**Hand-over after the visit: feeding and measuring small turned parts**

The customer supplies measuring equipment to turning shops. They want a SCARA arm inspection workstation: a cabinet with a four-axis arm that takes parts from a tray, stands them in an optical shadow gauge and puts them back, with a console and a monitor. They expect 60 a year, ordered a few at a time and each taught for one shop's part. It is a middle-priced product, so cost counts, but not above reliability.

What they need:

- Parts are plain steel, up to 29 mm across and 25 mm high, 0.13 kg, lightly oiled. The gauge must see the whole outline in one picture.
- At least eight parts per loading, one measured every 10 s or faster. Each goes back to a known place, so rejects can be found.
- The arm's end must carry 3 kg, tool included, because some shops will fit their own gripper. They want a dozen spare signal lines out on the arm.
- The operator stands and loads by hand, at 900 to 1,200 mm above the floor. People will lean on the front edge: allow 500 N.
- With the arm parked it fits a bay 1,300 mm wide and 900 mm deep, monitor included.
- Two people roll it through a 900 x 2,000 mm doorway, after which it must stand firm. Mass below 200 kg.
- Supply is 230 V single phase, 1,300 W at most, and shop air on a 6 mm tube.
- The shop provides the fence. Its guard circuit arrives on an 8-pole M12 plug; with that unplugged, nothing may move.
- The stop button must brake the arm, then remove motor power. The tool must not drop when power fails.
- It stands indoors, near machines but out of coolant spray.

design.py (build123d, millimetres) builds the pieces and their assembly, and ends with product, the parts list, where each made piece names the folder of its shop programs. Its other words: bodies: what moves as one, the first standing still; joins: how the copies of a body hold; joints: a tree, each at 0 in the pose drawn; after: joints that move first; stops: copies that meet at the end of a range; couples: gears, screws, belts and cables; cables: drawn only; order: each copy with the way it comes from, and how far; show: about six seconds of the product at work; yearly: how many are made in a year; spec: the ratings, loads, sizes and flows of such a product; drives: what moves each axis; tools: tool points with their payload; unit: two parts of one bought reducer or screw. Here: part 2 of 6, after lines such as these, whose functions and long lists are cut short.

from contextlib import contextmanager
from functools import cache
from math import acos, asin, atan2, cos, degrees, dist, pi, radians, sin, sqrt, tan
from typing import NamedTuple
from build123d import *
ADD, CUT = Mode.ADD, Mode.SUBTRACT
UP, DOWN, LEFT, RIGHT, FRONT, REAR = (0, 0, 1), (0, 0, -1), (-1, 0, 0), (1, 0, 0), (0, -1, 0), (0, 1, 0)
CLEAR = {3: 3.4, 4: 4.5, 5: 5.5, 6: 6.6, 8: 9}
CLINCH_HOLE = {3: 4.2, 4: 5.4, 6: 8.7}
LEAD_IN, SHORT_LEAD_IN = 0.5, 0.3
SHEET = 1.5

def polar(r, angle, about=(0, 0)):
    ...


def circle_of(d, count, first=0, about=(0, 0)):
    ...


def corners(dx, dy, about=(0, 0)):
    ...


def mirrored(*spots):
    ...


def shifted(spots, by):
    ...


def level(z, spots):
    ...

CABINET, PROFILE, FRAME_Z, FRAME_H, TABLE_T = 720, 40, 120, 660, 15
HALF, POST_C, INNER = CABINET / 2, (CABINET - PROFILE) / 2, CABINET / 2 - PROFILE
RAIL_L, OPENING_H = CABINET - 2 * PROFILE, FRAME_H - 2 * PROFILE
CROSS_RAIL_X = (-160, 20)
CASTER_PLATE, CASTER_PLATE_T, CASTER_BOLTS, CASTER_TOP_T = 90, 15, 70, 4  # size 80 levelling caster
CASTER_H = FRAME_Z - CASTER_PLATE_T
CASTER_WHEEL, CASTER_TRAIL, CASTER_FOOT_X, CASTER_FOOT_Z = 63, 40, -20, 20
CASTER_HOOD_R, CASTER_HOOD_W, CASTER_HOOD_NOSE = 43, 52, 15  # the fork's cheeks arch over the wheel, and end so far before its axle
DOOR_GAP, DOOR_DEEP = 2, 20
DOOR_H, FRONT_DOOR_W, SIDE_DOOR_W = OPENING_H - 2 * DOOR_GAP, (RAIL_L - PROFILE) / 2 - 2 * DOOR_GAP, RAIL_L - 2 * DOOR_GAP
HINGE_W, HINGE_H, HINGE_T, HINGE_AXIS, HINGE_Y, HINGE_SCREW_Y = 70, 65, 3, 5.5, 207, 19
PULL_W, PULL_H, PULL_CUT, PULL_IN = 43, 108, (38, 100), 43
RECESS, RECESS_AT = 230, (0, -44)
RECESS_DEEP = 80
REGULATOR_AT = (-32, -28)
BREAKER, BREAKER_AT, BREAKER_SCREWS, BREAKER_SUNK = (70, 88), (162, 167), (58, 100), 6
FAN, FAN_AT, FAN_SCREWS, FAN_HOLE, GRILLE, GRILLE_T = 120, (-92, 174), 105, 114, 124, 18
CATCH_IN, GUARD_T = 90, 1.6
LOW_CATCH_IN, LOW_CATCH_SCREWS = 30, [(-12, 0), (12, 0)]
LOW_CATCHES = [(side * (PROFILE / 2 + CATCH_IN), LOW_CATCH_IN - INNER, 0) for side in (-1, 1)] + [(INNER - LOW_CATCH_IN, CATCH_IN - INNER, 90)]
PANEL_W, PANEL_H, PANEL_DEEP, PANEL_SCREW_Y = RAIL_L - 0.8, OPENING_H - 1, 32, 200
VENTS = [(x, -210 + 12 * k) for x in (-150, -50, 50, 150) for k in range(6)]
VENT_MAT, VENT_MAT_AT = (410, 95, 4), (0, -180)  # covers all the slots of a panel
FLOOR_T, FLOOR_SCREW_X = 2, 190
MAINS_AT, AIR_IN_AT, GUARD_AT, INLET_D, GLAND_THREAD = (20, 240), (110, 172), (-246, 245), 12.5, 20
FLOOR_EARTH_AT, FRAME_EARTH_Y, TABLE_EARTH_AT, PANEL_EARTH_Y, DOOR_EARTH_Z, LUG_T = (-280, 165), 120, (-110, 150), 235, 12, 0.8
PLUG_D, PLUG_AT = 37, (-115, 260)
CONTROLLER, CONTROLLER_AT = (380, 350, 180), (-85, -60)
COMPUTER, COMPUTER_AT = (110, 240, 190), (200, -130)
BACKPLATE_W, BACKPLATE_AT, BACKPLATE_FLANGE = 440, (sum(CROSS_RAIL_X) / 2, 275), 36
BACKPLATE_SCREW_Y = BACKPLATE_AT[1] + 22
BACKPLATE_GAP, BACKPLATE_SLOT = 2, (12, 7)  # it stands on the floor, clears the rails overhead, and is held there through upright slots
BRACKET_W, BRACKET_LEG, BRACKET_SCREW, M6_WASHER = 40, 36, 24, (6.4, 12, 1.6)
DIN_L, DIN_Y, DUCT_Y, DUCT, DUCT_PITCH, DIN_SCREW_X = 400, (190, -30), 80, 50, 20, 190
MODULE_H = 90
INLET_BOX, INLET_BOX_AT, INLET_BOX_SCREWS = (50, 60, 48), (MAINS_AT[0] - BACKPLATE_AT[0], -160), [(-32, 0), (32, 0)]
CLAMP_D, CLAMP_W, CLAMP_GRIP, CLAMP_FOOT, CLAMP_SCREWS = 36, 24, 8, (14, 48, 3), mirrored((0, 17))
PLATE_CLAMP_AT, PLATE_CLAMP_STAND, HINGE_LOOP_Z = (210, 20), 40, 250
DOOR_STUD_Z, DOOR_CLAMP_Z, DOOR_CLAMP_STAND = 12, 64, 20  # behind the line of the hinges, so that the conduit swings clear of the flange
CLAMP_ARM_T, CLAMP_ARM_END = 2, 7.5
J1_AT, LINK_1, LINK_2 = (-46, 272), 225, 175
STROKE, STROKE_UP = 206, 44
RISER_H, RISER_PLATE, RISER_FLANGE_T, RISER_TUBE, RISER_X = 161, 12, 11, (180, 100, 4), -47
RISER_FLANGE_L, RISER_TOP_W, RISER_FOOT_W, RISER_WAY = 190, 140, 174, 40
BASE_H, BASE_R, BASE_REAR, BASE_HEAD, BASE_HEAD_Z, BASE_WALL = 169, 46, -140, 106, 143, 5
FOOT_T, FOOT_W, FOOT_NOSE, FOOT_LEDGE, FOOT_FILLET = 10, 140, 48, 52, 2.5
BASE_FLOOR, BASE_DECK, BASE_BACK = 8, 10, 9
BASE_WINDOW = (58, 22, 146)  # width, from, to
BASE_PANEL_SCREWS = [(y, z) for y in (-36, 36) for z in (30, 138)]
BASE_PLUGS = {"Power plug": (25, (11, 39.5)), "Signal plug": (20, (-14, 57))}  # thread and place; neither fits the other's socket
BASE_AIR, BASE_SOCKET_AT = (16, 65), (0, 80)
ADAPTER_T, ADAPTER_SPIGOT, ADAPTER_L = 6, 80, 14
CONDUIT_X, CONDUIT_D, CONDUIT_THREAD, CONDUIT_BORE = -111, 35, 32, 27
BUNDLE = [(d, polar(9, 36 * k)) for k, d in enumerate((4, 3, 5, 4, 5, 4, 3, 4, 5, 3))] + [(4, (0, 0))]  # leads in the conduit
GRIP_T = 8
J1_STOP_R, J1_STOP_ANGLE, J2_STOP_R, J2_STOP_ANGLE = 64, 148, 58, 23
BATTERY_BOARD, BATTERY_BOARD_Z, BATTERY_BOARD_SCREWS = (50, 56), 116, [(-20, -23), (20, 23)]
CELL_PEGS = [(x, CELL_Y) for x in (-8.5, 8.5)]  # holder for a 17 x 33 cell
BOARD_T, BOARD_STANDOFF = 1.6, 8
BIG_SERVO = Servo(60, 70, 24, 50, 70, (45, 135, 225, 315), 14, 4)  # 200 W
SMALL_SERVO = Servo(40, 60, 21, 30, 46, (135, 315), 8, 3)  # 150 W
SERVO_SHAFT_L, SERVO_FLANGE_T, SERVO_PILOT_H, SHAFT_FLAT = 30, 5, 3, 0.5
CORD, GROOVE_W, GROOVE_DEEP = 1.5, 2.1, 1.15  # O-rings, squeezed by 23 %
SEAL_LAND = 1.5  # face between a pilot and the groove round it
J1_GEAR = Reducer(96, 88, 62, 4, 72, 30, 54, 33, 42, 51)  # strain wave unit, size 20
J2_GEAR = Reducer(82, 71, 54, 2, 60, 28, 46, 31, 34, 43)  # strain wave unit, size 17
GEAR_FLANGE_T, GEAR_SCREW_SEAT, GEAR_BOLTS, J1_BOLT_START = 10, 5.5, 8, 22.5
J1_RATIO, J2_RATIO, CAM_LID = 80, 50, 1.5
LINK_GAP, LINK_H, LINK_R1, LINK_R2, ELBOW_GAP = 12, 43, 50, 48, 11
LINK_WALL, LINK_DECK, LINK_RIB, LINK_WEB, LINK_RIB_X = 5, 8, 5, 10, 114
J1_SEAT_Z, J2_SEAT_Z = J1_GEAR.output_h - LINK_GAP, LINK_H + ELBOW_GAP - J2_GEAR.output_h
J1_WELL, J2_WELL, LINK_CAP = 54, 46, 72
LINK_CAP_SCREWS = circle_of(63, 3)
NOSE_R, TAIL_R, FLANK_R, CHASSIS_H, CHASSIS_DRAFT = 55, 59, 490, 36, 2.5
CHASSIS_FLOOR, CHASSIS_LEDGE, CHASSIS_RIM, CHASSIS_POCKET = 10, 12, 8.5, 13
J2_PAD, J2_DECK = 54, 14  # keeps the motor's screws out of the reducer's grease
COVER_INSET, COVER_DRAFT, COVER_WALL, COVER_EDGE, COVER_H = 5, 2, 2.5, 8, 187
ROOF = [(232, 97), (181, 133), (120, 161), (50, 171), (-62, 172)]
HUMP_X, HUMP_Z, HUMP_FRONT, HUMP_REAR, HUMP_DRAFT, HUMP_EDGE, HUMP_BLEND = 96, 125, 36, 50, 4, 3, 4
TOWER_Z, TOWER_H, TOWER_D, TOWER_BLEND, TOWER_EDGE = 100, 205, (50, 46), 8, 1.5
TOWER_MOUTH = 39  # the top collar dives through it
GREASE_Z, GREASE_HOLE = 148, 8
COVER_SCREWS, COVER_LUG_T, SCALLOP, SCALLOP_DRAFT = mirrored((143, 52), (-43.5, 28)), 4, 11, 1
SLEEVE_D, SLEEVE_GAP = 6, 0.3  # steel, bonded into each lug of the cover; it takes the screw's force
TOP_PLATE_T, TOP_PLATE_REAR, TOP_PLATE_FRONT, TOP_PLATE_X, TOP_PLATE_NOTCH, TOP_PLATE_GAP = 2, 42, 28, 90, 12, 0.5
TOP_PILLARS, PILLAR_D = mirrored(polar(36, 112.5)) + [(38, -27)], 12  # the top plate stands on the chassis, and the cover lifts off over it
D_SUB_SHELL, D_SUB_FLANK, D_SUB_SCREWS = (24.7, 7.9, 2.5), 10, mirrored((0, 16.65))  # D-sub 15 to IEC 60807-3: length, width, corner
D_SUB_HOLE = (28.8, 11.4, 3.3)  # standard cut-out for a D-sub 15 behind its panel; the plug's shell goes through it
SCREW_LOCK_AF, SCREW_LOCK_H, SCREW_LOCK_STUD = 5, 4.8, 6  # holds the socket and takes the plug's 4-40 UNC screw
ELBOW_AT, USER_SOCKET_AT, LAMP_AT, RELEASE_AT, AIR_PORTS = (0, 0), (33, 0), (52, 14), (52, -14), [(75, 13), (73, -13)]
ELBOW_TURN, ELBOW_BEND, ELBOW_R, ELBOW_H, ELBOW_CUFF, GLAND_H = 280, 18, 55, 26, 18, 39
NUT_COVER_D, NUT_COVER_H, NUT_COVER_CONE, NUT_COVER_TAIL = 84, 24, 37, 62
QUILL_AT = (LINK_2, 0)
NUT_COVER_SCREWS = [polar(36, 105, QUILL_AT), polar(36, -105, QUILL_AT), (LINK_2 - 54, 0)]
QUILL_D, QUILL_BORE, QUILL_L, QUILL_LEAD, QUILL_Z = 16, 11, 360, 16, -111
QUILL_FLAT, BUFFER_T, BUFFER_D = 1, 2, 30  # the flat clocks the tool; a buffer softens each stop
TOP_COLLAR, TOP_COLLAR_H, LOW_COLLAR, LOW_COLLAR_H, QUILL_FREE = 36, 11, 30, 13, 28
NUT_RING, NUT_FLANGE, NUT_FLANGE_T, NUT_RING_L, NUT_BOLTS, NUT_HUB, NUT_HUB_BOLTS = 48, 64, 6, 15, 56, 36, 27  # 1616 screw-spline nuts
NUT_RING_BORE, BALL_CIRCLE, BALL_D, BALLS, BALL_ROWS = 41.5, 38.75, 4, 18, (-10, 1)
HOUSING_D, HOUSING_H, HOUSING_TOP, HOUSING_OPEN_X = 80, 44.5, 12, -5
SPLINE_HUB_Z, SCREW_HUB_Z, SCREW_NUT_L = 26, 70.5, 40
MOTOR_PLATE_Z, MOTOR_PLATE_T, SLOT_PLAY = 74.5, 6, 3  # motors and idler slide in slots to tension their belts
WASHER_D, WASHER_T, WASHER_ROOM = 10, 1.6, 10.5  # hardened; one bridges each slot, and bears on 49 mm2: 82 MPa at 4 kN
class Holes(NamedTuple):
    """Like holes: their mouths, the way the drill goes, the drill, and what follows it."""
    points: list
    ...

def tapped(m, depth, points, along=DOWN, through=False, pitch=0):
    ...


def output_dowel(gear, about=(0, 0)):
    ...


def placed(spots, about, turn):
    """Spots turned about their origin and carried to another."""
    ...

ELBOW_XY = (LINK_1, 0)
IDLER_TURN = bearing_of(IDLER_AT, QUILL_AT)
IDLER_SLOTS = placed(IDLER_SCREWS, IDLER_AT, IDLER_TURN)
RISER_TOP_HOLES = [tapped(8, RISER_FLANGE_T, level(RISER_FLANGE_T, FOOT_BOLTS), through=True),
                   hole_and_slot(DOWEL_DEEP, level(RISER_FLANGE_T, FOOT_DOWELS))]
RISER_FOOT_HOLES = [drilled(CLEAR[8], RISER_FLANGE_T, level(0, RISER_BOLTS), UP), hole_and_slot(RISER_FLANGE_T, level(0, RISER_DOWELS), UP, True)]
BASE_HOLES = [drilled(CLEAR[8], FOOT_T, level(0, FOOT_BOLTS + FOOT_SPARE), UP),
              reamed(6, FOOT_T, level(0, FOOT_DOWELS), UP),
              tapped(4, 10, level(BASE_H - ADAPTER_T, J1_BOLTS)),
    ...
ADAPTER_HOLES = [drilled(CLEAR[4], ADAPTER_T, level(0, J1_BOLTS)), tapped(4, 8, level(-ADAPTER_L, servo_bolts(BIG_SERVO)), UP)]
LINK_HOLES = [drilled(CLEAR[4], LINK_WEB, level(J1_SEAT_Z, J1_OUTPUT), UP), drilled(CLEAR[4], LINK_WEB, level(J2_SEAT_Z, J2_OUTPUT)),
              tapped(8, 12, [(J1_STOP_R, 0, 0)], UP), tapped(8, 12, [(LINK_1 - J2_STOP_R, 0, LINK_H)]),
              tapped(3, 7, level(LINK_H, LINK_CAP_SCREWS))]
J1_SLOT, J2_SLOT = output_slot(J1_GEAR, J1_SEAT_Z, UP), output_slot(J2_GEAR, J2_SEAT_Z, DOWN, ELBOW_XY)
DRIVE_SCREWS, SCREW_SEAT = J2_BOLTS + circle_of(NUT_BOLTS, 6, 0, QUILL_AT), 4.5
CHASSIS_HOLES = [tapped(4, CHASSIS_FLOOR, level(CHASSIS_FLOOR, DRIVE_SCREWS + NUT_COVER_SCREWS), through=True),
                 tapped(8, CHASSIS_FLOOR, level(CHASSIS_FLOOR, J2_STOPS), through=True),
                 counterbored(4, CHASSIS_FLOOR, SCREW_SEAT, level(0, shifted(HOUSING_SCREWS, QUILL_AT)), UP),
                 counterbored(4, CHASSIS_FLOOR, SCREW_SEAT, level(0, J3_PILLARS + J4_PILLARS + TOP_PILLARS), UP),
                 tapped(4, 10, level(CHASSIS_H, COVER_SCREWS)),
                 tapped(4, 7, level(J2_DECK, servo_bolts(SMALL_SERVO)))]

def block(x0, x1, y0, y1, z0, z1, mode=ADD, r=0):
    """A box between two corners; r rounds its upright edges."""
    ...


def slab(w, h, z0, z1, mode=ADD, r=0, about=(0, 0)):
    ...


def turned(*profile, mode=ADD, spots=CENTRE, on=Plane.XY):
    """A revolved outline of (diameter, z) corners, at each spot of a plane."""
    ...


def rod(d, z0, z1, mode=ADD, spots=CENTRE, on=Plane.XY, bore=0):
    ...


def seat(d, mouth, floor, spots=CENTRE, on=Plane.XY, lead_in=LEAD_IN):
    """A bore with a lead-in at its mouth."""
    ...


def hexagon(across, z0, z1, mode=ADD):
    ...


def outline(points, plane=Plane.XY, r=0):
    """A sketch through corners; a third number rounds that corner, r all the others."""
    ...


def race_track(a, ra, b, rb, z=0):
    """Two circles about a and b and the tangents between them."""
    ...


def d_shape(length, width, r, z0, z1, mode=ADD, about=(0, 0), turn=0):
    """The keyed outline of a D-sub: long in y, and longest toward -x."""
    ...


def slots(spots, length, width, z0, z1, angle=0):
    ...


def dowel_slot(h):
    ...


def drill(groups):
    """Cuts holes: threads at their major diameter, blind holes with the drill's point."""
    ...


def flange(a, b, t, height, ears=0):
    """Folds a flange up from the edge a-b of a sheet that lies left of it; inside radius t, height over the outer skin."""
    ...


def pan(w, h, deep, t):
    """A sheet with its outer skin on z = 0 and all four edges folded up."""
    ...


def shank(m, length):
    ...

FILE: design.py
@cache
def make_caster_body():
    top, axle = CASTER_H - CASTER_TOP_T - 0.1, Plane.XZ.shift_origin((CASTER_TRAIL, 0, CASTER_WHEEL / 2))
    with BuildPart() as body:
        loft([race_track((-15, 0), 46, (26, 0), 29, 25), race_track((-15, 0), 45, (29, 0), 29, 43), race_track((-8, 0), 39, (22, 0), 27, 62),
              race_track((-3, 0), 37, (9, 0), 31, 78), race_track((-1, 0), 36, (3, 0), 34, top)])
        with BuildSketch(axle) as cheek:
            Circle(CASTER_HOOD_R)
            with Locations((CASTER_HOOD_NOSE, -8)):
                Rectangle(2 * CASTER_HOOD_R, 2 * CASTER_HOOD_R, align=(Align.MAX, Align.MIN), mode=Mode.INTERSECT)
            fillet(cheek.vertices(), 10)
        hood = extrude(cheek.sketch, CASTER_HOOD_W / 2, both=True, mode=Mode.PRIVATE)
        add(hood.fillet(3, [edge for face in hood.faces().filter_by(Axis.Y) for edge in face.edges()]))
        rod(26, -30, 30, on=axle)
        rod(CASTER_WHEEL + 8, -17, 17, CUT, on=axle)
        block(CASTER_TRAIL - 10, 70, -17, 17, 0, 62, CUT)
        rod(60, 10, 82, CUT, [(CASTER_FOOT_X, 0)])
        window = outline([(-34, 42), (34, 42), (34, 82), (-34, 82)], Plane.YZ.offset(CASTER_FOOT_X), 6)
        extrude(window, -50, mode=CUT)
        rod(8, -30, 30, on=axle)
        rod(6, 27, 30, CUT, on=axle)
        rod(6, -30, -27, CUT, on=axle)
        turned((0, top - 10), (30.2, top - 10), (30.2, top - 5.8), (20.2, top - 5.8), (20.2, top), (0, top), mode=CUT)
    return body.part


@cache
def make_caster_wheel():
    with BuildPart() as wheel:
        rod(CASTER_WHEEL, -15, 15)
        fillet(wheel.edges().filter_by(GeomType.CIRCLE), 6)
        rod(18, -16.8, 16.8)
        rod(8.1, -17, 17, CUT)
    return wheel.part


@cache
def make_caster_foot():
    with BuildPart() as foot:
        turned((0, CASTER_FOOT_Z), (52, CASTER_FOOT_Z), (56, CASTER_FOOT_Z + 3), (56, 46), (46, 56), (14, 60), (14, 82), (0, 82))
    return foot.part


@cache
def make_caster_thumbwheel():
    with BuildPart() as wheel:
        rod(54, 65, 77, bore=14)
        rod(12, 65, 77, CUT, circle_of(58, 8))
    return wheel.part


def hinge_leaf(side):
    block(*sorted((side * 5.8, side * HINGE_W / 2)), -HINGE_H / 2, HINGE_H / 2, 0, HINGE_T, r=2)
    rod(CLEAR[6], 0, HINGE_T, CUT, mirrored((side * PROFILE / 2, HINGE_SCREW_Y)))


HINGE_PIN = Plane((0, 0, HINGE_AXIS), z_dir=REAR)


@cache
def make_frame_leaf():
    with BuildPart() as leaf:
        hinge_leaf(-1)
        for y0, y1 in ((-HINGE_H / 2, -11), (11, HINGE_H / 2)):
            block(-9, 0, y0, y1, 0, HINGE_T)
            rod(10, y0, y1, on=HINGE_PIN)
        rod(5, -11, 11, on=HINGE_PIN)
    return leaf.part


@cache
def make_door_leaf():
    with BuildPart() as leaf:
        hinge_leaf(1)
        block(0, 9, -10.9, 10.9, 0, HINGE_T)
        rod(10, -10.9, 10.9, on=HINGE_PIN)
        rod(5.1, -11, 11, CUT, on=HINGE_PIN)
    return leaf.part


def door_nuts(width):
    return mirrored(*[(PROFILE / 2 - DOOR_GAP - width / 2, HINGE_Y + dy) for dy in (-HINGE_SCREW_Y, HINGE_SCREW_Y)])


def door_pan(width):
    """Hinges on -x, pull on +x."""
    pan(width, DOOR_H, DOOR_DEEP, SHEET)
    rod(CLINCH_HOLE[6], 0, SHEET, CUT, door_nuts(width))
    slab(*PULL_CUT, 0, SHEET, CUT, 1, (width / 2 - PULL_IN, 0))


@cache
def make_front_door():
    with BuildPart() as door:
        door_pan(FRONT_DOOR_W)
        rod(4, -FRONT_DOOR_W, 0, CUT, [(0, DOOR_EARTH_Z)], Plane.YZ)
    return door.part


@cache
def make_side_door():
    with BuildPart() as door:
        door_pan(SIDE_DOOR_W)
        slab(RECESS, RECESS, 0, SHEET, CUT, 1, RECESS_AT)
        slab(*BREAKER, 0, SHEET, CUT, 1, BREAKER_AT)
        rod(FAN_HOLE, 0, SHEET, CUT, [FAN_AT])
        rod(CLEAR[4], 0, SHEET, CUT, corners(*BREAKER_SCREWS, BREAKER_AT) + corners(FAN_SCREWS, FAN_SCREWS, FAN_AT))
        rod(4, -SIDE_DOOR_W, 0, CUT, [(y, DOOR_STUD_Z) for _, y in CLAMP_SCREWS], Plane.YZ)
    return door.part


CLAMP_ARM_REACH = DOOR_CLAMP_Z - DOOR_STUD_Z
CLAMP_ARM_NUTS = shifted(CLAMP_SCREWS, (CLAMP_ARM_REACH, 0))


@cache
def make_clamp_arm():
    """Sits on two studs in the side door's hinge flange, and carries the conduit's clamp; x points into the cabinet."""
    y = CLAMP_SCREWS[0][1] + CLAMP_ARM_END
    with BuildPart() as arm:
        block(-CLAMP_ARM_END, CLAMP_ARM_REACH + CLAMP_ARM_END, -y, y, 0, CLAMP_ARM_T, r=4)
        rod(CLEAR[4], 0, CLAMP_ARM_T, CUT, CLAMP_SCREWS)
        rod(CLINCH_HOLE[4], 0, CLAMP_ARM_T, CUT, CLAMP_ARM_NUTS)
    return arm.part


REGULATOR_XY = (RECESS_AT[0] - REGULATOR_AT[0], REGULATOR_AT[1] - RECESS_AT[1])
REGULATOR_SCREWS, REGULATOR_PORTS, DOOR_EARTH_AT = [(0, -14), (0, 14)], mirrored((14, 9)), (90, -90)


@cache
def make_recess_box():
    with BuildPart() as box:
        pan(RECESS + 2 * SHEET, RECESS + 2 * SHEET, RECESS_DEEP, SHEET)
        rod(CLEAR[4], 0, SHEET, CUT, shifted(REGULATOR_SCREWS, REGULATOR_XY))
        rod(10, 0, SHEET, CUT, shifted(REGULATOR_PORTS, REGULATOR_XY))
        rod(CLINCH_HOLE[4], 0, SHEET, CUT, [DOOR_EARTH_AT])
    return box.part


@cache
def make_regulator():
    with BuildPart() as regulator:
        slab(50, 46, 0, 62, r=4)
        upright = Plane((0, 0, 38), z_dir=REAR)
        turned((0, 20), (46, 20), (46, 42), (42, 51), (32, 57), (0, 58), on=upright)
        rod(43, 62, 70)
        rod(37, 68, 70, CUT)
        rod(4, 0, 10, CUT, REGULATOR_SCREWS)
        rod(6.1, 0, 12, CUT, REGULATOR_PORTS)
    return regulator.part


@cache
def make_pull():
    w, h = PULL_CUT[0] - 0.2, PULL_CUT[1] - 0.2
    with BuildPart() as pull:
        slab(PULL_W, PULL_H - 16, -2, 0)
        slab(w, h, 0, 18, r=1)
        block(-w / 2 + 1, w / 2 - 1, -h / 2 + 5, h / 2 - 5, -2, 17, CUT)
        block(4, w / 2 - 1, -h / 2 + 5, h / 2 - 5, -2, 0)
        for side in (-1, 1):
            extrude(outline([(side * w / 2, SHEET + 0.05), (side * (w / 2 + 0.6), SHEET + 0.05), (side * w / 2, 6)], Plane.XZ), 15, both=True)
    return pull.part


@cache
def make_pull_cap():
    with BuildPart() as cap:
        block(-PULL_W / 2, PULL_W / 2, PULL_H / 2 - 8, PULL_H / 2, -3, 0, r=2)
    return cap.part


@cache
def make_catch():
    """Hangs from the inner face of a top rail and reaches to the door's skin."""
    with BuildPart() as catch:
        block(-20, 20, -58, 12, 0, 3, r=3)
        block(-20, 20, -58, -40, SHEET - PROFILE, 0, r=3)
        rod(CLEAR[6], 0, 3, CUT)
    return catch.part


@cache
def make_low_catch():
    """Stands on the floor and reaches over the low rail to the door's skin, so that the door is held at both corners."""
    with BuildPart() as catch:
        block(-20, 20, -LOW_CATCH_IN, 12, 0, 3, r=3)
        block(-20, 20, -LOW_CATCH_IN, -12, 0, 24, r=3)
        block(-20, 20, SHEET - PROFILE - LOW_CATCH_IN, -12, 6, 24, r=3)
        rod(CLEAR[4], 0, 3, CUT, LOW_CATCH_SCREWS)
    return catch.part


@cache
def make_breaker():
    with BuildPart() as breaker:
        slab(BREAKER[0] + 4, BREAKER_SCREWS[1] + 14, SHEET, 60, r=2)
        slab(*BREAKER, SHEET, BREAKER_SUNK, CUT, 1)
        rod(4, SHEET, 12, CUT, corners(*BREAKER_SCREWS))
    return breaker.part


@cache
def make_breaker_handle():
    with BuildPart() as handle:
        block(-30, 30, -28, 18, BREAKER_SUNK - 3, BREAKER_SUNK, r=2)
        block(-26, 26, -4, 8, BREAKER_SUNK - 9, BREAKER_SUNK - 3, r=2)
    return handle.part


@cache
def make_fan():
    with BuildPart() as fan:
        slab(FAN, FAN, 0, 25, r=5)
        rod(FAN_HOLE + 1, 0, 25, CUT)
        rod(42, 2, 25)
        slab(FAN - 2, 5, 22, 25)
        slab(5, FAN - 2, 22, 25)
        with Locations((0, 0, 11)), PolarLocations(36, 7):
            Box(36, 26, 1.2, rotation=(35, 0, 0))
        rod(CLEAR[4], 0, 25, CUT, corners(FAN_SCREWS, FAN_SCREWS))
    return fan.part


@cache
def make_finger_guard():
    with BuildPart() as guard:
        for d in range(24, FAN_HOLE + 2, 15):
            rod(d, 0, GUARD_T, bore=d - 2 * GUARD_T)
        with Locations((0, 0, GUARD_T / 2)), PolarLocations(0, 2, 45, 180):
            Box(FAN_SCREWS * sqrt(2), 2 * GUARD_T, GUARD_T)
        rod(9, 0, GUARD_T, spots=corners(FAN_SCREWS, FAN_SCREWS))
        rod(CLEAR[4], 0, GUARD_T, CUT, corners(FAN_SCREWS, FAN_SCREWS))
    return guard.part


@cache
def make_grille():
    with BuildPart() as grille:
        slab(GRILLE, GRILLE, -GRILLE_T, 0, r=5)
        fillet(grille.edges().group_by(Axis.Z)[0], 3)
        rod(FAN_HOLE, -GRILLE_T + 3, 0, CUT)
        for d in range(28, FAN_HOLE, 14):
            rod(d, -GRILLE_T, 0, CUT, bore=d - 8)
        with Locations((0, 0, 1.5 - GRILLE_T)), PolarLocations(FAN_HOLE / 4, 4, 45):
            Box(FAN_HOLE / 2, 5, 3)
        rod(4, -14, 0, CUT, corners(FAN_SCREWS, FAN_SCREWS))
    return grille.part


@cache
def make_side_panel():
    with BuildPart() as panel:
        pan(PANEL_W, PANEL_H, PANEL_DEEP, SHEET)
        rod(CLEAR[6] + 1, -HALF, HALF, CUT, [(y, PROFILE / 2) for y in (-PANEL_SCREW_Y, PANEL_SCREW_Y)], Plane.YZ)
        rod(4, 0, HALF, CUT, [(PANEL_EARTH_Y, PROFILE / 2)], Plane.YZ)
        slots(VENTS, 80, 5, 0, SHEET)
    return panel.part


@cache
def make_vent_mat():
    """Filter mat with a self-adhesive rim; z = 0 lies on the panel's skin."""
    w, h, t = VENT_MAT
    with BuildPart() as mat:
        slab(w, h, 0, t, r=4)
        slab(w - 16, h - 16, t - 1, t, CUT)
    return mat.part


def case_screws(size, about=(0, 0)):
    return corners(size[0] + 16, size[1] - 60, about)


FLOOR_NUTS = case_screws(CONTROLLER, CONTROLLER_AT) + case_screws(COMPUTER, COMPUTER_AT) + [(x, BACKPLATE_SCREW_Y) for x in CROSS_RAIL_X]
CATCH_NUTS = [spot for x, y, turn in LOW_CATCHES for spot in placed(LOW_CATCH_SCREWS, (x, y), turn)]


@cache
def make_floor_pan():
    """Lies skin up, so its y is the cabinet's -y."""
    with BuildPart() as floor:
        pan(PANEL_W, PANEL_W, PANEL_DEEP, FLOOR_T)
        for plane, z in ((Plane.YZ, PROFILE / 2), (Plane.XZ, PROFILE / 2)):
            rod(CLEAR[6] + 1, -HALF, HALF, CUT, [(-FLOOR_SCREW_X, z), (FLOOR_SCREW_X, z)], plane)
        rod(CLINCH_HOLE[6], 0, FLOOR_T, CUT, [(x, -y) for x, y in FLOOR_NUTS])
        rod(CLINCH_HOLE[4], 0, FLOOR_T, CUT, [(x, -y) for x, y in CATCH_NUTS])
        for d, (x, y) in ((GLAND_THREAD + 0.5, MAINS_AT), (INLET_D, AIR_IN_AT), (INLET_D, GUARD_AT), (4, FLOOR_EARTH_AT)):
            rod(d, 0, FLOOR_T, CUT, [(x, -y)])
    return floor.part


BACKPLATE_NUTS = [(x, y) for x in (-DIN_SCREW_X, DIN_SCREW_X) for y in (*DIN_Y, DUCT_Y)]
EARTH_AT = (-150, -120)
INLET_NUTS, PLATE_CLAMP_NUTS = shifted(INLET_BOX_SCREWS, INLET_BOX_AT), shifted(CLAMP_SCREWS, PLATE_CLAMP_AT)
BACKPLATE_HOLES = BACKPLATE_NUTS + [EARTH_AT] + INLET_NUTS + PLATE_CLAMP_NUTS
BRACKET_NUTS = [(x - BACKPLATE_AT[0], OPENING_H / 2 - BRACKET_SCREW) for x in CROSS_RAIL_X]


@cache
def make_backplate():
    """Its face is z = 0 and its y points down."""
    x, foot = BACKPLATE_W / 2, OPENING_H / 2 - 2 * FLOOR_T
    top = BACKPLATE_GAP - foot
    with BuildPart() as plate:
        block(-x, x, top, foot, 0, FLOOR_T)
        flange((-x, top), (x, top), FLOOR_T, BACKPLATE_FLANGE)
        flange((x, foot), (-x, foot), FLOOR_T, BACKPLATE_FLANGE)
        rod(CLEAR[6] + 1, -HALF, 0, CUT, [(x, BACKPLATE_SCREW_Y - BACKPLATE_AT[1]) for x, _ in BRACKET_NUTS], Plane.XZ)
        slots([(x, -y) for x, y in BRACKET_NUTS], *BACKPLATE_SLOT, 0, FLOOR_T, 90)
        rod(CLINCH_HOLE[4], 0, FLOOR_T, CUT, [(x, -y) for x, y in BACKPLATE_HOLES])
    return plate.part


@cache
def make_backplate_bracket():
    """z = 0 lies on the backplate's face, y = 0 under a cross rail."""
    x, y = BRACKET_W / 2, -2 * FLOOR_T
    with BuildPart() as bracket:
        block(-x, x, -BRACKET_LEG, y, 0, FLOOR_T)
        flange((x, y), (-x, y), FLOOR_T, BRACKET_LEG)
        rod(CLINCH_HOLE[6], 0, FLOOR_T, CUT, [(0, -BRACKET_SCREW)])
        rod(CLEAR[6], 0, FLOOR_T, CUT, [(0, BRACKET_SCREW)], Plane.XZ)
    return bracket.part


@cache
def make_din_rail():
    half = [(12.5, 1), (12.5, 7.5), (17.5, 7.5), (17.5, 6.5), (13.5, 6.5), (13.5, 0)]  # EN 60715, 35 x 7.5
    with BuildPart() as rail:
        extrude(outline(half + [(-y, z) for y, z in half[::-1]], Plane.YZ), DIN_L / 2, both=True)
        rod(CLEAR[4], 0, 1, CUT, [(-DIN_SCREW_X, 0), (DIN_SCREW_X, 0)])
    return rail.part


@cache
def make_duct():
    with BuildPart() as duct:
        slab(DIN_L, DUCT, 0, DUCT)
        slab(DIN_L, DUCT - 3, 1.5, DUCT, CUT)
        with Locations((0, 0, DUCT / 2 + 5)), GridLocations(DUCT_PITCH, 0, DIN_L // DUCT_PITCH - 1, 1):
            Box(13, DUCT, DUCT - 10, mode=CUT)
        rod(CLEAR[4], 0, 1.5, CUT, [(-DIN_SCREW_X, 0), (DIN_SCREW_X, 0)])
    return duct.part


@cache
def make_module(w, deep):
    """Switchgear that clips on the 35 mm rail."""
    with BuildPart() as module:
        slab(w, MODULE_H, 4, deep - 22)
        slab(w, MODULE_H / 2, deep - 22, deep)
        jaw = [(17.5, 7.5), (17.5, 6.5), (17, 6.5), (17, 6), (17.9, 4)]
        extrude(outline(jaw + [(-y, z) for y, z in jaw[::-1]], Plane.YZ), w, both=True, mode=CUT)
        for side in (-1, 1):
            for y in (16.75, 19.75):
                slab(w, 1.5, 7.5 if y < 17 else 4, 22, CUT, about=(0, side * y))
        count = int(w // 9)
        rod(5, deep - 25, deep - 22, CUT, [((k - (count - 1) / 2) * 8, y) for k in range(count) for y in (-36, 36)])
    return module.part


@cache
def make_inlet_terminal():
    """Three covered ways, L, N and PE, on which the mains cord ends."""
    w, h, deep = INLET_BOX
    with BuildPart() as box:
        slab(w, h, 0, deep, r=3)
        slab(w + 26, 20, 0, 2, r=3)
        rod(CLEAR[4], 0, 2, CUT, INLET_BOX_SCREWS)
    return box.part


@cache
def make_case(size):
    """Box unit on two mounting ears; its sockets face the rear."""
    w, d, h = size
    with BuildPart() as case:
        slab(w, d, 0, h, r=4)
        slab(w + 32, d - 40, 0, 2, r=3)
        rod(CLEAR[6], 0, 2, CUT, case_screws(size))
        with Locations((0, -d / 2, h / 2)), GridLocations(12, 0, int(w // 16), 1):
            Box(5, 6, h / 2, mode=CUT)
    return case.part


@cache
def make_mains_plug():
    """Its cord leaves at z = 0."""
    with BuildPart() as plug:
        turned((0, 0), (12, 0), (16, 20), (PLUG_D, 34), (PLUG_D, 52), (0, 52))
        rod(4.8, 52, 71, spots=mirrored((0, 9.5)))  # CEE 7/7
    return plug.part


@cache
def make_earth_lug(m):
    with BuildPart() as lug:
        rod(m + 5, 0, LUG_T)
        block(-2.5, 2.5, 3, 9, 0, LUG_T)
        block(-2.5, 2.5, 8, 16, 0, 5)
        rod(m + 0.3, 0, LUG_T, CUT)
    return lug.part


# ---------------------------------------------------------------- arm: riser and base

@cache
def make_riser_tube():
    w, d, wall = RISER_TUBE
    with BuildPart() as tube:
        slab(w, d, 0, RISER_H - 2 * RISER_FLANGE_T, r=2.5 * wall)
        slab(w - 2 * wall, d - 2 * wall, 0, RISER_H, CUT, 1.5 * wall)
    return tube.part


def riser_flange(width):
    slab(RISER_FLANGE_L, width, 0, RISER_FLANGE_T, r=12, about=(RISER_X, 0))
    rod(RISER_WAY, 0, RISER_FLANGE_T, CUT, [(RISER_X, 0)])  # vent


@cache
def make_riser_top():
    with BuildPart() as top:
        riser_flange(RISER_TOP_W)
        drill(RISER_TOP_HOLES)
    return top.part


@cache
def make_riser_foot():
    with BuildPart() as foot:
        riser_flange(RISER_FOOT_W)
        drill(RISER_FOOT_HOLES)
    return foot.part


@cache
def base_skin(stock=0):
    """The outside of the base, parted on y = 0; stock lies on its foot, top and back."""
    rear, top, y = BASE_REAR - stock, BASE_H + stock, FOOT_W / 2
    with BuildPart() as skin:
        with BuildSketch(Plane.XY.offset(-stock)):
            Circle(BASE_R)
            Rectangle(-rear, 2 * BASE_R, align=(Align.MAX, Align.CENTER))
        extrude(amount=top + stock)
        with BuildSketch(Plane.XZ):
            with BuildLine():
                flare = Spline((BASE_R - 1, BASE_HEAD_Z - 38), (BASE_HEAD / 2, BASE_HEAD_Z + 6), tangents=((0.06, 1), (0, 1)))
                Polyline(flare @ 1, (BASE_HEAD / 2, top), (0, top), (0, (flare @ 0).Y), flare @ 0)
            make_face()
        revolve(axis=Axis.Z)
        plan = outline([(rear, -y), (FOOT_NOSE - 4, -y, 12), (FOOT_NOSE + 1, 0), (FOOT_NOSE - 4, y, 12), (rear, y)], Plane.XY.offset(-stock))
        foot = extrude(plan, 30, mode=Mode.PRIVATE)
        drafted = outline([(-y, -stock), (y, -stock), (y, FOOT_T + 1.5), (0, FOOT_T + 3), (-y, FOOT_T + 1.5)], Plane.YZ)
        add(foot & extrude(drafted, 200, both=True, mode=Mode.PRIVATE))
        on_foot = skin.edges().filter_by_position(Axis.Z, FOOT_T, FOOT_T + 4)
        fillet([edge for edge in on_foot if edge.length > BASE_R and all(abs(v.Y) < BASE_R + 1 for v in edge.vertices())], FOOT_FILLET)
    return skin.part


@cache
def base_room(stock=0):
    """The cored inside, with the motor's way in and the window at the back."""
    r, (w, z0, z1) = BASE_R - BASE_WALL, BASE_WINDOW
    with BuildPart() as room:
        with BuildSketch(Plane.XY.offset(BASE_FLOOR)) as plan:
            Circle(r)
            Rectangle(-BASE_REAR - BASE_BACK, 2 * r, align=(Align.MAX, Align.CENTER))
            fillet(plan.vertices().group_by(Axis.X)[0], 3.5)
        extrude(amount=BASE_H - BASE_DECK - BASE_FLOOR)
        fillet(room.edges().group_by(Axis.Z)[0] + room.edges().group_by(Axis.Z)[-1], 3)
        rod(J1_GEAR.flange + 2, BASE_HEAD_Z - 3, BASE_H, CUT)
        rod(ADAPTER_SPIGOT - 2 * stock, BASE_HEAD_Z - 4, BASE_H + 8 * stock)
        window = outline([(-w / 2, z0), (w / 2, z0), (w / 2, z1), (-w / 2, z1)], Plane.YZ.offset(BASE_REAR - 8 * stock), 8)
        extrude(window, BASE_BACK + 1 + 8 * stock)
    return room.part


@cache
def make_base():
    with BuildPart() as base:
        add(base_skin())
        add(base_room(), mode=CUT)
        for side in (-1, 1):
            block(BASE_REAR, FOOT_NOSE, *sorted((side * FOOT_LEDGE, side * FOOT_W)), FOOT_T, FOOT_T + 6, CUT)
        seat(J1_GEAR.flange + 1, BASE_H, BASE_H - ADAPTER_T)
        seat(ADAPTER_SPIGOT, BASE_H - ADAPTER_T, BASE_HEAD_Z)
        drill(BASE_HOLES)
    return base.part


@cache
def make_base_panel():
    """Its x is the base's y, its y the height; z = 0 is the outside."""
    with BuildPart() as panel:
        block(4 - BASE_R, BASE_R - 4, 16, BASE_H - 10, 0, SHEET, r=4)
        rod(CLEAR[4], 0, SHEET, CUT, BASE_PANEL_SCREWS)
        for d, spot in BASE_PLUGS.values():
            rod(d + 0.3, 0, SHEET, CUT, [spot])
        d_shape(*D_SUB_HOLE, 0, SHEET, CUT, BASE_SOCKET_AT, -90)
        rod(CLEAR[3], 0, SHEET, CUT, placed(D_SUB_SCREWS, BASE_SOCKET_AT, 90))
        rod(INLET_D, 0, SHEET, CUT, [BASE_AIR])
        rod(4.2, 0, SHEET, CUT, shifted(BATTERY_BOARD_SCREWS, (0, BATTERY_BOARD_Z)))
    return panel.part


@cache
def make_base_plug(d):
    """Keyed angle plug in its panel socket."""
    with BuildPart() as plug:
        rod(d, -12, 0)
        rod(d + 5, 0, 7)
        rod(d + 2, 7, 24)
        rod(17, 0, 28, on=Plane((0, 0, 15), z_dir=FRONT))
    return plug.part


@cache
def make_battery_board():
    with BuildPart() as board:
        slab(*BATTERY_BOARD, 0, BOARD_T)
        rod(3.2, 0, BOARD_T, CUT, BATTERY_BOARD_SCREWS + CELL_PEGS)
    return board.part


@cache
def make_conduit_gland():
    with BuildPart() as gland:
        turned((CONDUIT_BORE, -8), (CONDUIT_THREAD, -8), (CONDUIT_THREAD, 0), (50, 0), (50, 6), (46, GLAND_H - 2), (44, GLAND_H),
               (CONDUIT_D + 0.4, GLAND_H), (CONDUIT_D + 0.4, 12), (CONDUIT_BORE, 12))
        rod(5, 12, GLAND_H, CUT, circle_of(50, 10))
    return gland.part


@cache
def make_harness_grip():
    """Takes the pull of the leads in either fitting of the conduit."""
    with BuildPart() as grip:
        rod(CONDUIT_BORE + 0.8, -GRIP_T / 2, GRIP_T / 2)
        for d, spot in BUNDLE:
            rod(d, -GRIP_T, GRIP_T, CUT, [spot])
    return grip.part


# ---------------------------------------------------------------- arm: servos and reducers

def shaft_lock(servo, z0, z1, mode, play=0):
    """The key of the 14 mm shaft, or the flat of the 8 mm one."""
    if servo is BIG_SERVO:
        block(servo.shaft / 2 - 2, servo.shaft / 2 + 2 + play, -2.5, 2.5, z0, z1, mode)
    else:
        block(servo.shaft / 2 - SHAFT_FLAT, servo.shaft / 2 + 1, -3, 3, z0, z1, CUT if mode == ADD else ADD)

@cache
def make_stator(servo):
    """Case with winding and bearings; the flange face is z = 0 and the shaft points up."""
    bolts = [polar(servo.bolt_circle / 2, a) for a in servo.bolt_angles]
    with BuildPart() as case:
        slab(servo.flange, servo.flange, -servo.length, 0)
        rod(servo.bolt_circle + 8.5, -servo.length, 0, Mode.INTERSECT)
        rod(9.5, -servo.length, -SERVO_FLANGE_T, CUT, circle_of(servo.bolt_circle + 1, 4, 45))
        turned((0, 0), (servo.pilot - 0.02, 0), (servo.pilot - 0.02, SERVO_PILOT_H - LEAD_IN), (servo.pilot - 1, SERVO_PILOT_H), (0, SERVO_PILOT_H))
        block(-servo.flange / 2 - 7, 0, -8, 8, 4 - servo.length, 20 - servo.length, r=2)
        rod(CLEAR[4], -SERVO_FLANGE_T, 0, CUT, bolts)
        rod(servo.flange * 0.55, 10 - servo.length, -10, CUT)
        rod(servo.shaft + 0.06, -servo.length, SERVO_PILOT_H, CUT)
    return case.part


@cache
def make_encoder(servo):
    with BuildPart() as cap:
        rod(servo.flange - 2, -servo.length - servo.encoder, -servo.length)
        fillet(cap.edges().group_by(Axis.Z)[0], 4)
        rod(servo.flange - 12, -servo.length - 10, -servo.length, CUT)
    return cap.part


@cache
def make_rotor(servo):
    with BuildPart() as rotor:
        turned((0, -servo.length - 6), (servo.shaft, -servo.length - 6), (servo.shaft, SERVO_SHAFT_L - LEAD_IN), (servo.shaft - 1, SERVO_SHAFT_L),
               (0, SERVO_SHAFT_L))
        rod(servo.flange * 0.55 - 1, 10.1 - servo.length, -10.1)
        rod(servo.flange - 16, -servo.length - 6, -servo.length - 5)
        shaft_lock(servo, 4 if servo is SMALL_SERVO else 12, SERVO_SHAFT_L - (servo is BIG_SERVO), ADD)
        rod(servo.end_screw, SERVO_SHAFT_L - 10, SERVO_SHAFT_L, CUT)
    return rotor.part


def seal_bores(gear):
    """Bores of the O-rings under the housing's flange and on the output's face."""
    return gear.pilot + 3, gear.output_circle - 12


def motor_seal(servo):
    """Bore of the O-ring under a motor's flange."""
    return round(servo.pilot + 2 * SEAL_LAND)


def motor_seat(servo, face, way):
    """The pilot's bore, which centres the motor on 2.2 of its 3, and the O-ring's groove in the face round it."""
    seat(servo.pilot, face, 0, lead_in=SHORT_LEAD_IN)
    rod(motor_seal(servo) + 2 * GROOVE_W, *sorted((face, face + way * GROOVE_DEEP)), CUT, bore=motor_seal(servo))


@cache
def make_circular_spline(gear):
    """Reducer housing with the outer race of the crossed-roller bearing; z = 0 is its mounting face."""
    race, groove = gear.body_h - 11, seal_bores(gear)[0]
    with BuildPart() as housing:
        turned((gear.cup + 0.2, -gear.pilot_h), (gear.pilot - 1, -gear.pilot_h), (gear.pilot - 0.02, LEAD_IN - gear.pilot_h), (gear.pilot - 0.02, 0),
               (gear.flange, 0), (gear.flange, GEAR_FLANGE_T), (gear.body, GEAR_FLANGE_T), (gear.body, gear.body_h), (gear.output + 0.1, gear.body_h),
               (gear.output + 0.1, race + 8), (gear.output + 6.1, race + 8), (gear.output + 6.1, race), (gear.cup + 0.2, race))
        rod(groove + 2 * GROOVE_W, 0, GROOVE_DEEP, CUT, bore=groove)
        drill([Holes(level(GEAR_FLANGE_T, circle_of(gear.bolt_circle, GEAR_BOLTS)), DOWN, CLEAR[4], GEAR_FLANGE_T,
                     counterbore=(7.4, GEAR_FLANGE_T - GEAR_SCREW_SEAT))])
    return housing.part


@cache
def make_flexspline(gear):
    """Flexspline cup with the output flange, which is the inner race."""
    race, top, groove = gear.body_h - 11, gear.output_h, seal_bores(gear)[1]
    with BuildPart() as output:
        turned((gear.cup - 1.6, 1), (gear.cup, 1), (gear.cup, race + 0.05), (gear.output + 6, race + 0.05), (gear.output + 6, race + 7.95),
               (gear.output - 0.02, race + 7.95),
               (gear.output - 0.02, top - LEAD_IN), (gear.output - 1, top), (0, top), (0, top - 4), (20, top - 4), (20, top - 10),
               (gear.cup - 1.6, top - 10))
        rod(groove + 2 * GROOVE_W, top - GROOVE_DEEP, top, CUT, bore=groove)
        rod(4, top - 8, top, CUT, circle_of(gear.output_circle, GEAR_BOLTS))
        rod(4, top - 5, top, CUT, output_dowel(gear))
    return output.part


@cache
def make_wave_generator(gear, servo, tip):
    """Elliptical cam in its thin ball bearing; tip is where the motor's shaft ends."""
    with BuildPart() as cam:
        with BuildSketch(Plane.XY.offset(2)):
            Ellipse(gear.cup / 2 - 0.85, gear.cup / 2 - 1.4)
        extrude(amount=8)
        rod(gear.cup - 12, 2, 3, CUT, bore=gear.cup - 18)
        rod(servo.shaft + 9, 0, tip + CAM_LID)
        rod(CLEAR[servo.end_screw], tip, tip + CAM_LID, CUT)
        rod(servo.shaft, 0, tip, CUT)
        shaft_lock(servo, 0, tip, CUT, 0.2)
    return cam.part


@cache
def make_motor_adapter():
    """z = 0 carries the reducer; the servo hangs underneath."""
    spigot, flange_d, gear = ADAPTER_SPIGOT - 0.03, J1_GEAR.flange, J1_GEAR
    with BuildPart() as adapter:
        turned((0, -ADAPTER_L), (spigot - 1, -ADAPTER_L), (spigot, LEAD_IN - ADAPTER_L), (spigot, -ADAPTER_T), (flange_d, -ADAPTER_T),
               (flange_d, -LEAD_IN), (flange_d - 1, 0), (0, 0))
        seat(gear.pilot, 0, -gear.pilot_h - 0.5)
        motor_seat(BIG_SERVO, -ADAPTER_L, 1)
        drill(ADAPTER_HOLES)
    return adapter.part


# ---------------------------------------------------------------- arm: first link

@cache
def link_skin(stock=0):
    """Parted on its top, with four pockets between the ribs underneath."""
    with BuildSketch(Plane.XY) as bays:
        add(race_track((0, 0), LINK_R1 - LINK_WALL - 1, ELBOW_XY, LINK_R2 - LINK_WALL - 1))
        Circle(J1_GEAR.body / 2 + 10, mode=CUT)
        Rectangle(2 * LINK_1, LINK_RIB, align=(Align.MIN, Align.CENTER), mode=CUT)
        with Locations(ELBOW_XY):
            Circle(LINK_R2 - 4, mode=CUT)
        with Locations((LINK_RIB_X, 0)):
            Rectangle(LINK_RIB, 4 * LINK_R1, mode=CUT)
        for x0, x1 in ((0, J1_STOP_R), (LINK_1 - J2_STOP_R, LINK_1)):
            with Locations(((x0 + x1) / 2, 0)):
                SlotCenterToCenter(x1 - x0, 16, mode=CUT)
        fillet(bays.vertices(), 5)
    with BuildPart() as skin:
        lean = stock * tan(radians(1))
        extrude(race_track((0, 0), LINK_R1 + lean, ELBOW_XY, LINK_R2 + lean, LINK_H + stock), -LINK_H - 2 * stock, taper=1)
        for bay in bays.faces():
            pocket = extrude(Pos(0, 0, -3) * bay, LINK_H - LINK_DECK + 3, taper=1.5, mode=Mode.PRIVATE)
            add(pocket.fillet(3, pocket.edges().group_by(Axis.Z)[-1]), mode=CUT)
    return skin.part


@cache
def make_link():
    with BuildPart() as link:
        add(link_skin())
        seat(J1_GEAR.body + 4, 0, J1_SEAT_Z - 2)
        seat(J1_GEAR.output, J1_SEAT_Z - 2, J1_SEAT_Z)
        seat(J1_WELL, LINK_H, J1_SEAT_Z + LINK_WEB)
        seat(J2_GEAR.body + 4, LINK_H, J2_SEAT_Z + 2, [ELBOW_XY])
        seat(J2_GEAR.output, J2_SEAT_Z + 2, J2_SEAT_Z, [ELBOW_XY])
        seat(J2_WELL, 0, J2_SEAT_Z - LINK_WEB, [ELBOW_XY])
        drill(LINK_HOLES)
        dowel_slot(J1_SLOT)
        dowel_slot(J2_SLOT)
    return link.part


@cache
def make_link_cap():
    with BuildPart() as cap:
        rod(LINK_CAP, 0, SHEET)
        rod(CLEAR[3], 0, SHEET, CUT, LINK_CAP_SCREWS)
    return cap.part


# ---------------------------------------------------------------- arm: forearm

def forearm_plan(inset=0, z=0):
    """Nose and tail circles between two flank arcs."""
    to_tail, to_nose = FLANK_R - TAIL_R, FLANK_R - NOSE_R
    x = (to_tail ** 2 - to_nose ** 2 + LINK_2 ** 2) / (2 * LINK_2)
    y = sqrt(to_tail ** 2 - x ** 2)
    tail, nose = polar(TAIL_R - inset, degrees(atan2(y, -x))), polar(NOSE_R - inset, degrees(atan2(y, LINK_2 - x)), QUILL_AT)
    with BuildSketch(Plane.XY.offset(z)) as plan:
        with BuildLine():
            ThreePointArc((nose[0], -nose[1]), (LINK_2 + NOSE_R - inset, 0), nose)
            ThreePointArc(nose, (x, FLANK_R - inset - y), tail)
            ThreePointArc(tail, (inset - TAIL_R, 0), (tail[0], -tail[1]))
            ThreePointArc((tail[0], -tail[1]), (x, y + inset - FLANK_R), (nose[0], -nose[1]))
        make_face()
    return plan.sketch


def chassis_inside(inset, z):
    """The plan inside the wall, round the four bosses of the cover's screws."""
    with BuildSketch(Plane.XY.offset(z)) as plan:
        add(forearm_plan(inset))
        with Locations(*COVER_SCREWS):
            Circle(inset - 3, mode=CUT)
        fillet([v for v in plan.vertices() if min(abs(dist((v.X, v.Y), s) - inset + 3) for s in COVER_SCREWS) < 0.01], 20.5 - inset)
    return plan.sketch


@cache
def chassis_skin(stock=0):
    """A tub, parted on its underside."""
    with BuildPart() as skin:
        extrude(forearm_plan(-stock * tan(radians(CHASSIS_DRAFT)), -stock), CHASSIS_H + 2 * stock, taper=CHASSIS_DRAFT)
        tub = extrude(chassis_inside(CHASSIS_RIM, CHASSIS_H + 3), CHASSIS_LEDGE - CHASSIS_H - 3, taper=2, mode=Mode.PRIVATE)
        add(tub.fillet(3, tub.edges().group_by(Axis.Z)[0]), mode=CUT)
    return skin.part


@cache
def make_chassis():
    with BuildPart() as chassis:
        add(chassis_skin())
        extrude(chassis_inside(CHASSIS_POCKET, CHASSIS_FLOOR), CHASSIS_H, mode=CUT)
        rod(J2_PAD, CHASSIS_FLOOR, J2_DECK)
        seat(J2_GEAR.pilot, 0, J2_GEAR.pilot_h + 0.3)
        motor_seat(SMALL_SERVO, J2_DECK, -1)
        seat(NUT_RING, CHASSIS_FLOOR, 0, [QUILL_AT])
        drill(CHASSIS_HOLES)
        slots(IDLER_SLOTS, CLEAR[4] + SLOT_PLAY, CLEAR[4], 0, CHASSIS_FLOOR, IDLER_TURN)
        slots(IDLER_SLOTS, WASHER_ROOM + SLOT_PLAY, WASHER_ROOM, 0, SCREW_SEAT + WASHER_T, IDLER_TURN)
    return chassis.part


def scallop_section(spot, d, z):
    with BuildSketch(Plane((*spot, z), (*spot, 0), (0, 0, 1))) as section:
        Circle(d / 2)
    return section.sketch


def scallops(d, z):
    """Room over the cover's screws, widening upward."""
    for spot in COVER_SCREWS:
        loft([scallop_section(spot, d + 2 * (h - z) * tan(radians(SCALLOP_DRAFT)), h) for h in (z, (z + COVER_H) / 2, COVER_H)], mode=CUT)


def top_plate_plan(gap=0, z=0):
    """Notched for the scallops over the cover's tail screws."""
    with BuildSketch(Plane.XY.offset(z)) as plan:
        add(race_track((0, 0), TOP_PLATE_REAR + gap, (TOP_PLATE_X, 0), TOP_PLATE_FRONT + gap))
        with Locations(*COVER_SCREWS):
            Circle(TOP_PLATE_NOTCH - gap, mode=CUT)
    return plan.sketch


@cache
def cover_body(wall):
    """The cover as a solid, wall inside its skin: shoulder, hump and quill tower."""
    roof = [(x, z - wall * (1.25 if x > HUMP_X else 1)) for x, z in ROOF]
    with BuildPart() as body:
        extrude(forearm_plan(COVER_INSET + wall, CHASSIS_H), COVER_H, taper=COVER_DRAFT)
        with BuildSketch(Plane.XZ.offset(-100)):
            with BuildLine():
                Spline(*roof)
                Polyline(roof[-1], (roof[-1][0], 300), (roof[0][0], 300), roof[0])
            make_face()
        extrude(amount=200, mode=CUT)
        fillet(body.faces().sort_by(Axis.Z)[-1].edges(), COVER_EDGE - wall)
        hump = extrude(race_track((0, 0), HUMP_REAR - wall, (HUMP_X, 0), HUMP_FRONT - wall, HUMP_Z), COVER_H - HUMP_Z - wall, taper=HUMP_DRAFT,
                       mode=Mode.PRIVATE)
        add(hump.fillet(HUMP_EDGE - wall, hump.edges().group_by(Axis.Z)[-1]))
        if not wall:
            fillet(body.edges(Select.NEW), HUMP_BLEND)
        turned((0, TOWER_Z), (TOWER_D[0] - 2 * wall, TOWER_Z), (TOWER_D[1] - 2 * wall, TOWER_H - wall), (0, TOWER_H - wall), spots=[QUILL_AT])
        if wall:
            rod(TOWER_MOUTH, TOWER_H - wall, TOWER_H, spots=[QUILL_AT])
            scallops(SCALLOP + 2 * wall, CHASSIS_H)
        else:
            fillet(body.edges(Select.NEW), TOWER_BLEND)
            fillet(body.edges().group_by(Axis.Z)[-1], TOWER_EDGE)
    return body.part


TOWER_NOSE = Plane((LINK_2 + (TOWER_D[0] + (TOWER_D[1] - TOWER_D[0]) * (GREASE_Z - TOWER_Z) / (TOWER_H - TOWER_Z)) / 2, 0, GREASE_Z), z_dir=RIGHT)


@cache
def make_forearm_cover():
    with BuildPart() as cover:
        add(cover_body(0))
        scallops(SCALLOP, CHASSIS_H + COVER_LUG_T)
        add(cover_body(COVER_WALL), mode=CUT)
        turned((0, CHASSIS_H), (SCALLOP, CHASSIS_H), (SCALLOP - 0.5, CHASSIS_H + COVER_LUG_T), (0, CHASSIS_H + COVER_LUG_T), spots=COVER_SCREWS)
        rod(SLEEVE_D + SLEEVE_GAP, CHASSIS_H, CHASSIS_H + COVER_LUG_T, CUT, COVER_SCREWS)
        extrude(top_plate_plan(TOP_PLATE_GAP, COVER_H - 4), 4, mode=CUT)
        rod(GREASE_HOLE, -2 * COVER_WALL, 1, CUT, on=TOWER_NOSE)
    return cover.part


@cache
def make_grease_plug():
    """Shuts the hole through which the quill is greased."""
    with BuildPart() as plug:
        turned((0, -4), (GREASE_HOLE - 1, -4), (GREASE_HOLE + 0.4, -3), (GREASE_HOLE + 0.4, 0), (11, 0), (10, 1.2), (0, 1.2))
    return plug.part


@cache
def make_top_plate():
    with BuildPart() as plate:
        extrude(top_plate_plan(), TOP_PLATE_T)
        rod(CONDUIT_THREAD + 0.5, 0, TOP_PLATE_T, CUT, [ELBOW_AT])
        rod(INLET_D, 0, TOP_PLATE_T, CUT, [LAMP_AT, RELEASE_AT, *AIR_PORTS])
        d_shape(*D_SUB_HOLE, 0, TOP_PLATE_T, CUT, USER_SOCKET_AT)
        rod(CLEAR[3], 0, TOP_PLATE_T, CUT, shifted(D_SUB_SCREWS, USER_SOCKET_AT))
        rod(CLEAR[4], 0, TOP_PLATE_T, CUT, TOP_PILLARS)
    return plate.part


MOTOR_PILLAR_L, TOP_PILLAR_L = MOTOR_PLATE_Z - CHASSIS_FLOOR, COVER_H - TOP_PLATE_T - CHASSIS_FLOOR


def pillar_holes(length, m):
    return [tapped(m, 2.5 * m, [(0, 0, length)]), tapped(m, 2.5 * m, [(0, 0, 0)], UP)]


def pillar(d, length, m):
    turned((0, 0), (d - 1, 0), (d, LEAD_IN), (d, length - LEAD_IN), (d - 1, length), (0, length))
    drill(pillar_holes(length, m))


@cache
def make_top_pillar():
    with BuildPart() as post:
        pillar(PILLAR_D, TOP_PILLAR_L, 4)
    return post.part


@cache
def make_motor_pillar():
    with BuildPart() as post:
        pillar(PILLAR_D, MOTOR_PILLAR_L, 4)
    return post.part


def elbow_plane(angle, on=0):
    """Across the elbow's bend after so many degrees, and on beyond it."""
    s, c = sin(radians(angle)), cos(radians(angle))
    return Plane((ELBOW_R * (1 - c), 0, ELBOW_H + ELBOW_R * s), (c, 0, -s), (s, 0, c)).offset(on)


@cache
def make_conduit_elbow():
    with BuildPart() as elbow:
        hexagon(44, 0, 17)
        turned((0, -9), (CONDUIT_THREAD, -9), (CONDUIT_THREAD, 17), (38, 17), (38, 21), (44, 22), (44, ELBOW_H), (0, ELBOW_H))
        rod(CONDUIT_BORE, -9, ELBOW_H, CUT)
        with BuildSketch(elbow_plane(0)):
            Circle(22)
            Circle(CONDUIT_BORE / 2, mode=CUT)
        revolve(axis=Axis((ELBOW_R, 0, ELBOW_H), REAR), revolution_arc=ELBOW_BEND)
        turned((CONDUIT_D + 0.4, 0), (48, 0), (48, ELBOW_CUFF - 4), (42, ELBOW_CUFF), (CONDUIT_D + 0.4, ELBOW_CUFF), on=elbow_plane(ELBOW_BEND))
    return elbow.part


@cache
def make_panel_lamp(high):
    with BuildPart() as lamp:
        rod(16, 0, high)
        fillet(lamp.edges().group_by(Axis.Z)[-1], min(7.5, high / 2))
        rod(12, -14, 0)
    return lamp.part


@cache
def make_user_socket():
    with BuildPart() as socket:
        slab(12.5, 39, -4, 0, r=1)
        slab(8, 25, -10, -4, r=2)
        d_shape(*D_SUB_SHELL, 0, 6.2)
        slab(5, 21, 3, 6.2, CUT, 1.5)
        rod(3, -4, 0, CUT, D_SUB_SCREWS)
    return socket.part


@cache
def make_screw_lock():
    with BuildPart() as post:
        hexagon(SCREW_LOCK_AF, 0, SCREW_LOCK_H)
        turned(*shank(3, SCREW_LOCK_STUD), (3, 0), (0, 0))
        rod(2.8, 1, SCREW_LOCK_H, CUT)
    return post.part


@cache
def make_nut_cover():
    """Hangs under the chassis round the spline nut."""
    d, h, cone, wall = NUT_COVER_D, NUT_COVER_H, NUT_COVER_CONE, COVER_WALL
    screws = shifted(NUT_COVER_SCREWS, (-LINK_2, 0))
    with BuildPart() as cover:
        turned((0, 0), (d, 0), (d - 2, -h), (d - 8, -h - 3), (46, -cone + 3), (44, -cone), (0, -cone))
        extrude(outline([(-NUT_COVER_TAIL, -20, 6), (-10, -38), (-10, 38), (-NUT_COVER_TAIL, 20, 6)], Plane.XY.offset(-8)), 8)
        turned((0, 0), (d - 2 * wall, 0), (d - 2 - 2 * wall, 1 - h), (d - 10, -h - 0.5), (44, -cone + 5.5), (NUT_HUB + 2, -cone + 5.5),
               (NUT_HUB + 2, -cone), (0, -cone), mode=CUT)
        rod(13, -h - 3, 0, spots=screws[:2])
        rod(9, -cone, -4, CUT, screws)
        rod(CLEAR[4], -4, 0, CUT, screws)
    return cover.part


# ---------------------------------------------------------------- arm: quill and belt drives

SPLINE_GROOVES = circle_of(QUILL_D + 1, 3, 90)


@cache
def make_quill():
    """Hollow shaft with screw and spline grooves; the screw's ball track is left plain"""
    with BuildPart() as quill:
        turned((QUILL_BORE, 0), (QUILL_D - 1, 0), (QUILL_D - 0.02, LEAD_IN), (QUILL_D - 0.02, QUILL_L - LEAD_IN), (QUILL_D - 1, QUILL_L),
               (QUILL_BORE, QUILL_L))
        rod(3, 0, QUILL_L, CUT, SPLINE_GROOVES)
        block(-QUILL_D, QUILL_D, -QUILL_D, QUILL_FLAT - QUILL_D / 2, 0, QUILL_FREE, CUT)
    return quill.part


def raceways():
    with Locations(*[(0, 0, z) for z in BALL_ROWS]):
        Torus(BALL_CIRCLE / 2, BALL_D / 2 + 0.02, mode=CUT)


@cache
def make_nut_ring():
    """Flanged outer ring of either nut's angular-contact bearing; z = 0 is under the flange."""
    with BuildPart() as ring:
        turned((NUT_RING_BORE, -NUT_RING_L), (NUT_RING - 1, -NUT_RING_L), (NUT_RING - 0.02, LEAD_IN - NUT_RING_L), (NUT_RING - 0.02, 0),
               (NUT_FLANGE - 0.03, 0), (NUT_FLANGE - 0.03, NUT_FLANGE_T - LEAD_IN), (NUT_FLANGE - 1, NUT_FLANGE_T), (NUT_RING_BORE, NUT_FLANGE_T))
        raceways()
        rod(CLEAR[4], 0, NUT_FLANGE_T, CUT, circle_of(NUT_BOLTS, 6))
    return ring.part


@cache
def make_nut_bearing():
    """Two rows of balls in their cage."""
    with BuildPart() as rows:
        rod(BALL_CIRCLE + 1, BALL_ROWS[0] - 3.5, BALL_ROWS[1] + 3.5, bore=BALL_CIRCLE - 1)
        with Locations(*[(0, 0, z) for z in BALL_ROWS]), PolarLocations(BALL_CIRCLE / 2, BALLS, 10):
            Sphere(BALL_D / 2, rotation=(0, 90, 0))
    return rows.part


def nut_body(hub, tip, buffer):
    """A nut from its pulley face at hub to the tip of its buffer or wiper."""
    way = 1 if tip > hub else -1
    end, bore = tip - way * buffer, QUILL_D + 0.04
    turned((bore, hub), (NUT_HUB - 1, hub), (NUT_HUB - 0.02, hub + way * LEAD_IN), (NUT_HUB - 0.02, end), (BUFFER_D, end), (BUFFER_D, tip), (bore, tip))
    raceways()
    rod(4, *sorted((hub, hub + way * 8)), CUT, circle_of(NUT_HUB_BOLTS, 4))


@cache
def make_spline_nut():
    with BuildPart() as nut:
        nut_body(SPLINE_HUB_Z - CHASSIS_FLOOR, QUILL_Z + QUILL_FREE + LOW_COLLAR_H + STROKE_UP - CHASSIS_FLOOR, BUFFER_T)
        rod(2.94, -30, 10, spots=SPLINE_GROOVES)
    return nut.part


@cache
def make_screw_nut():
    hub = SCREW_HUB_Z - CHASSIS_FLOOR - HOUSING_H
    with BuildPart() as nut:
        nut_body(hub, hub - SCREW_NUT_L, 1)
    return nut.part


def collar_screw_place(d, high):
    return Plane(((d + QUILL_D) / 4, 3, high / 2), z_dir=REAR)


@cache
def make_collar(d, high):
    screw = collar_screw_place(d, high)
    with BuildPart() as collar:
        turned((QUILL_D, 0), (d - 1, 0), (d, LEAD_IN), (d, high - LEAD_IN), (d - 1, high), (QUILL_D, high))
        block(0, d, -0.75, 0.75, 0, high, CUT)
        turned((0, d), (7.4, d), (7.4, 0), (CLEAR[4], 0), (CLEAR[4], -3), (4, -3), (4, -d), (0, -d), mode=CUT, on=screw)
    return collar.part
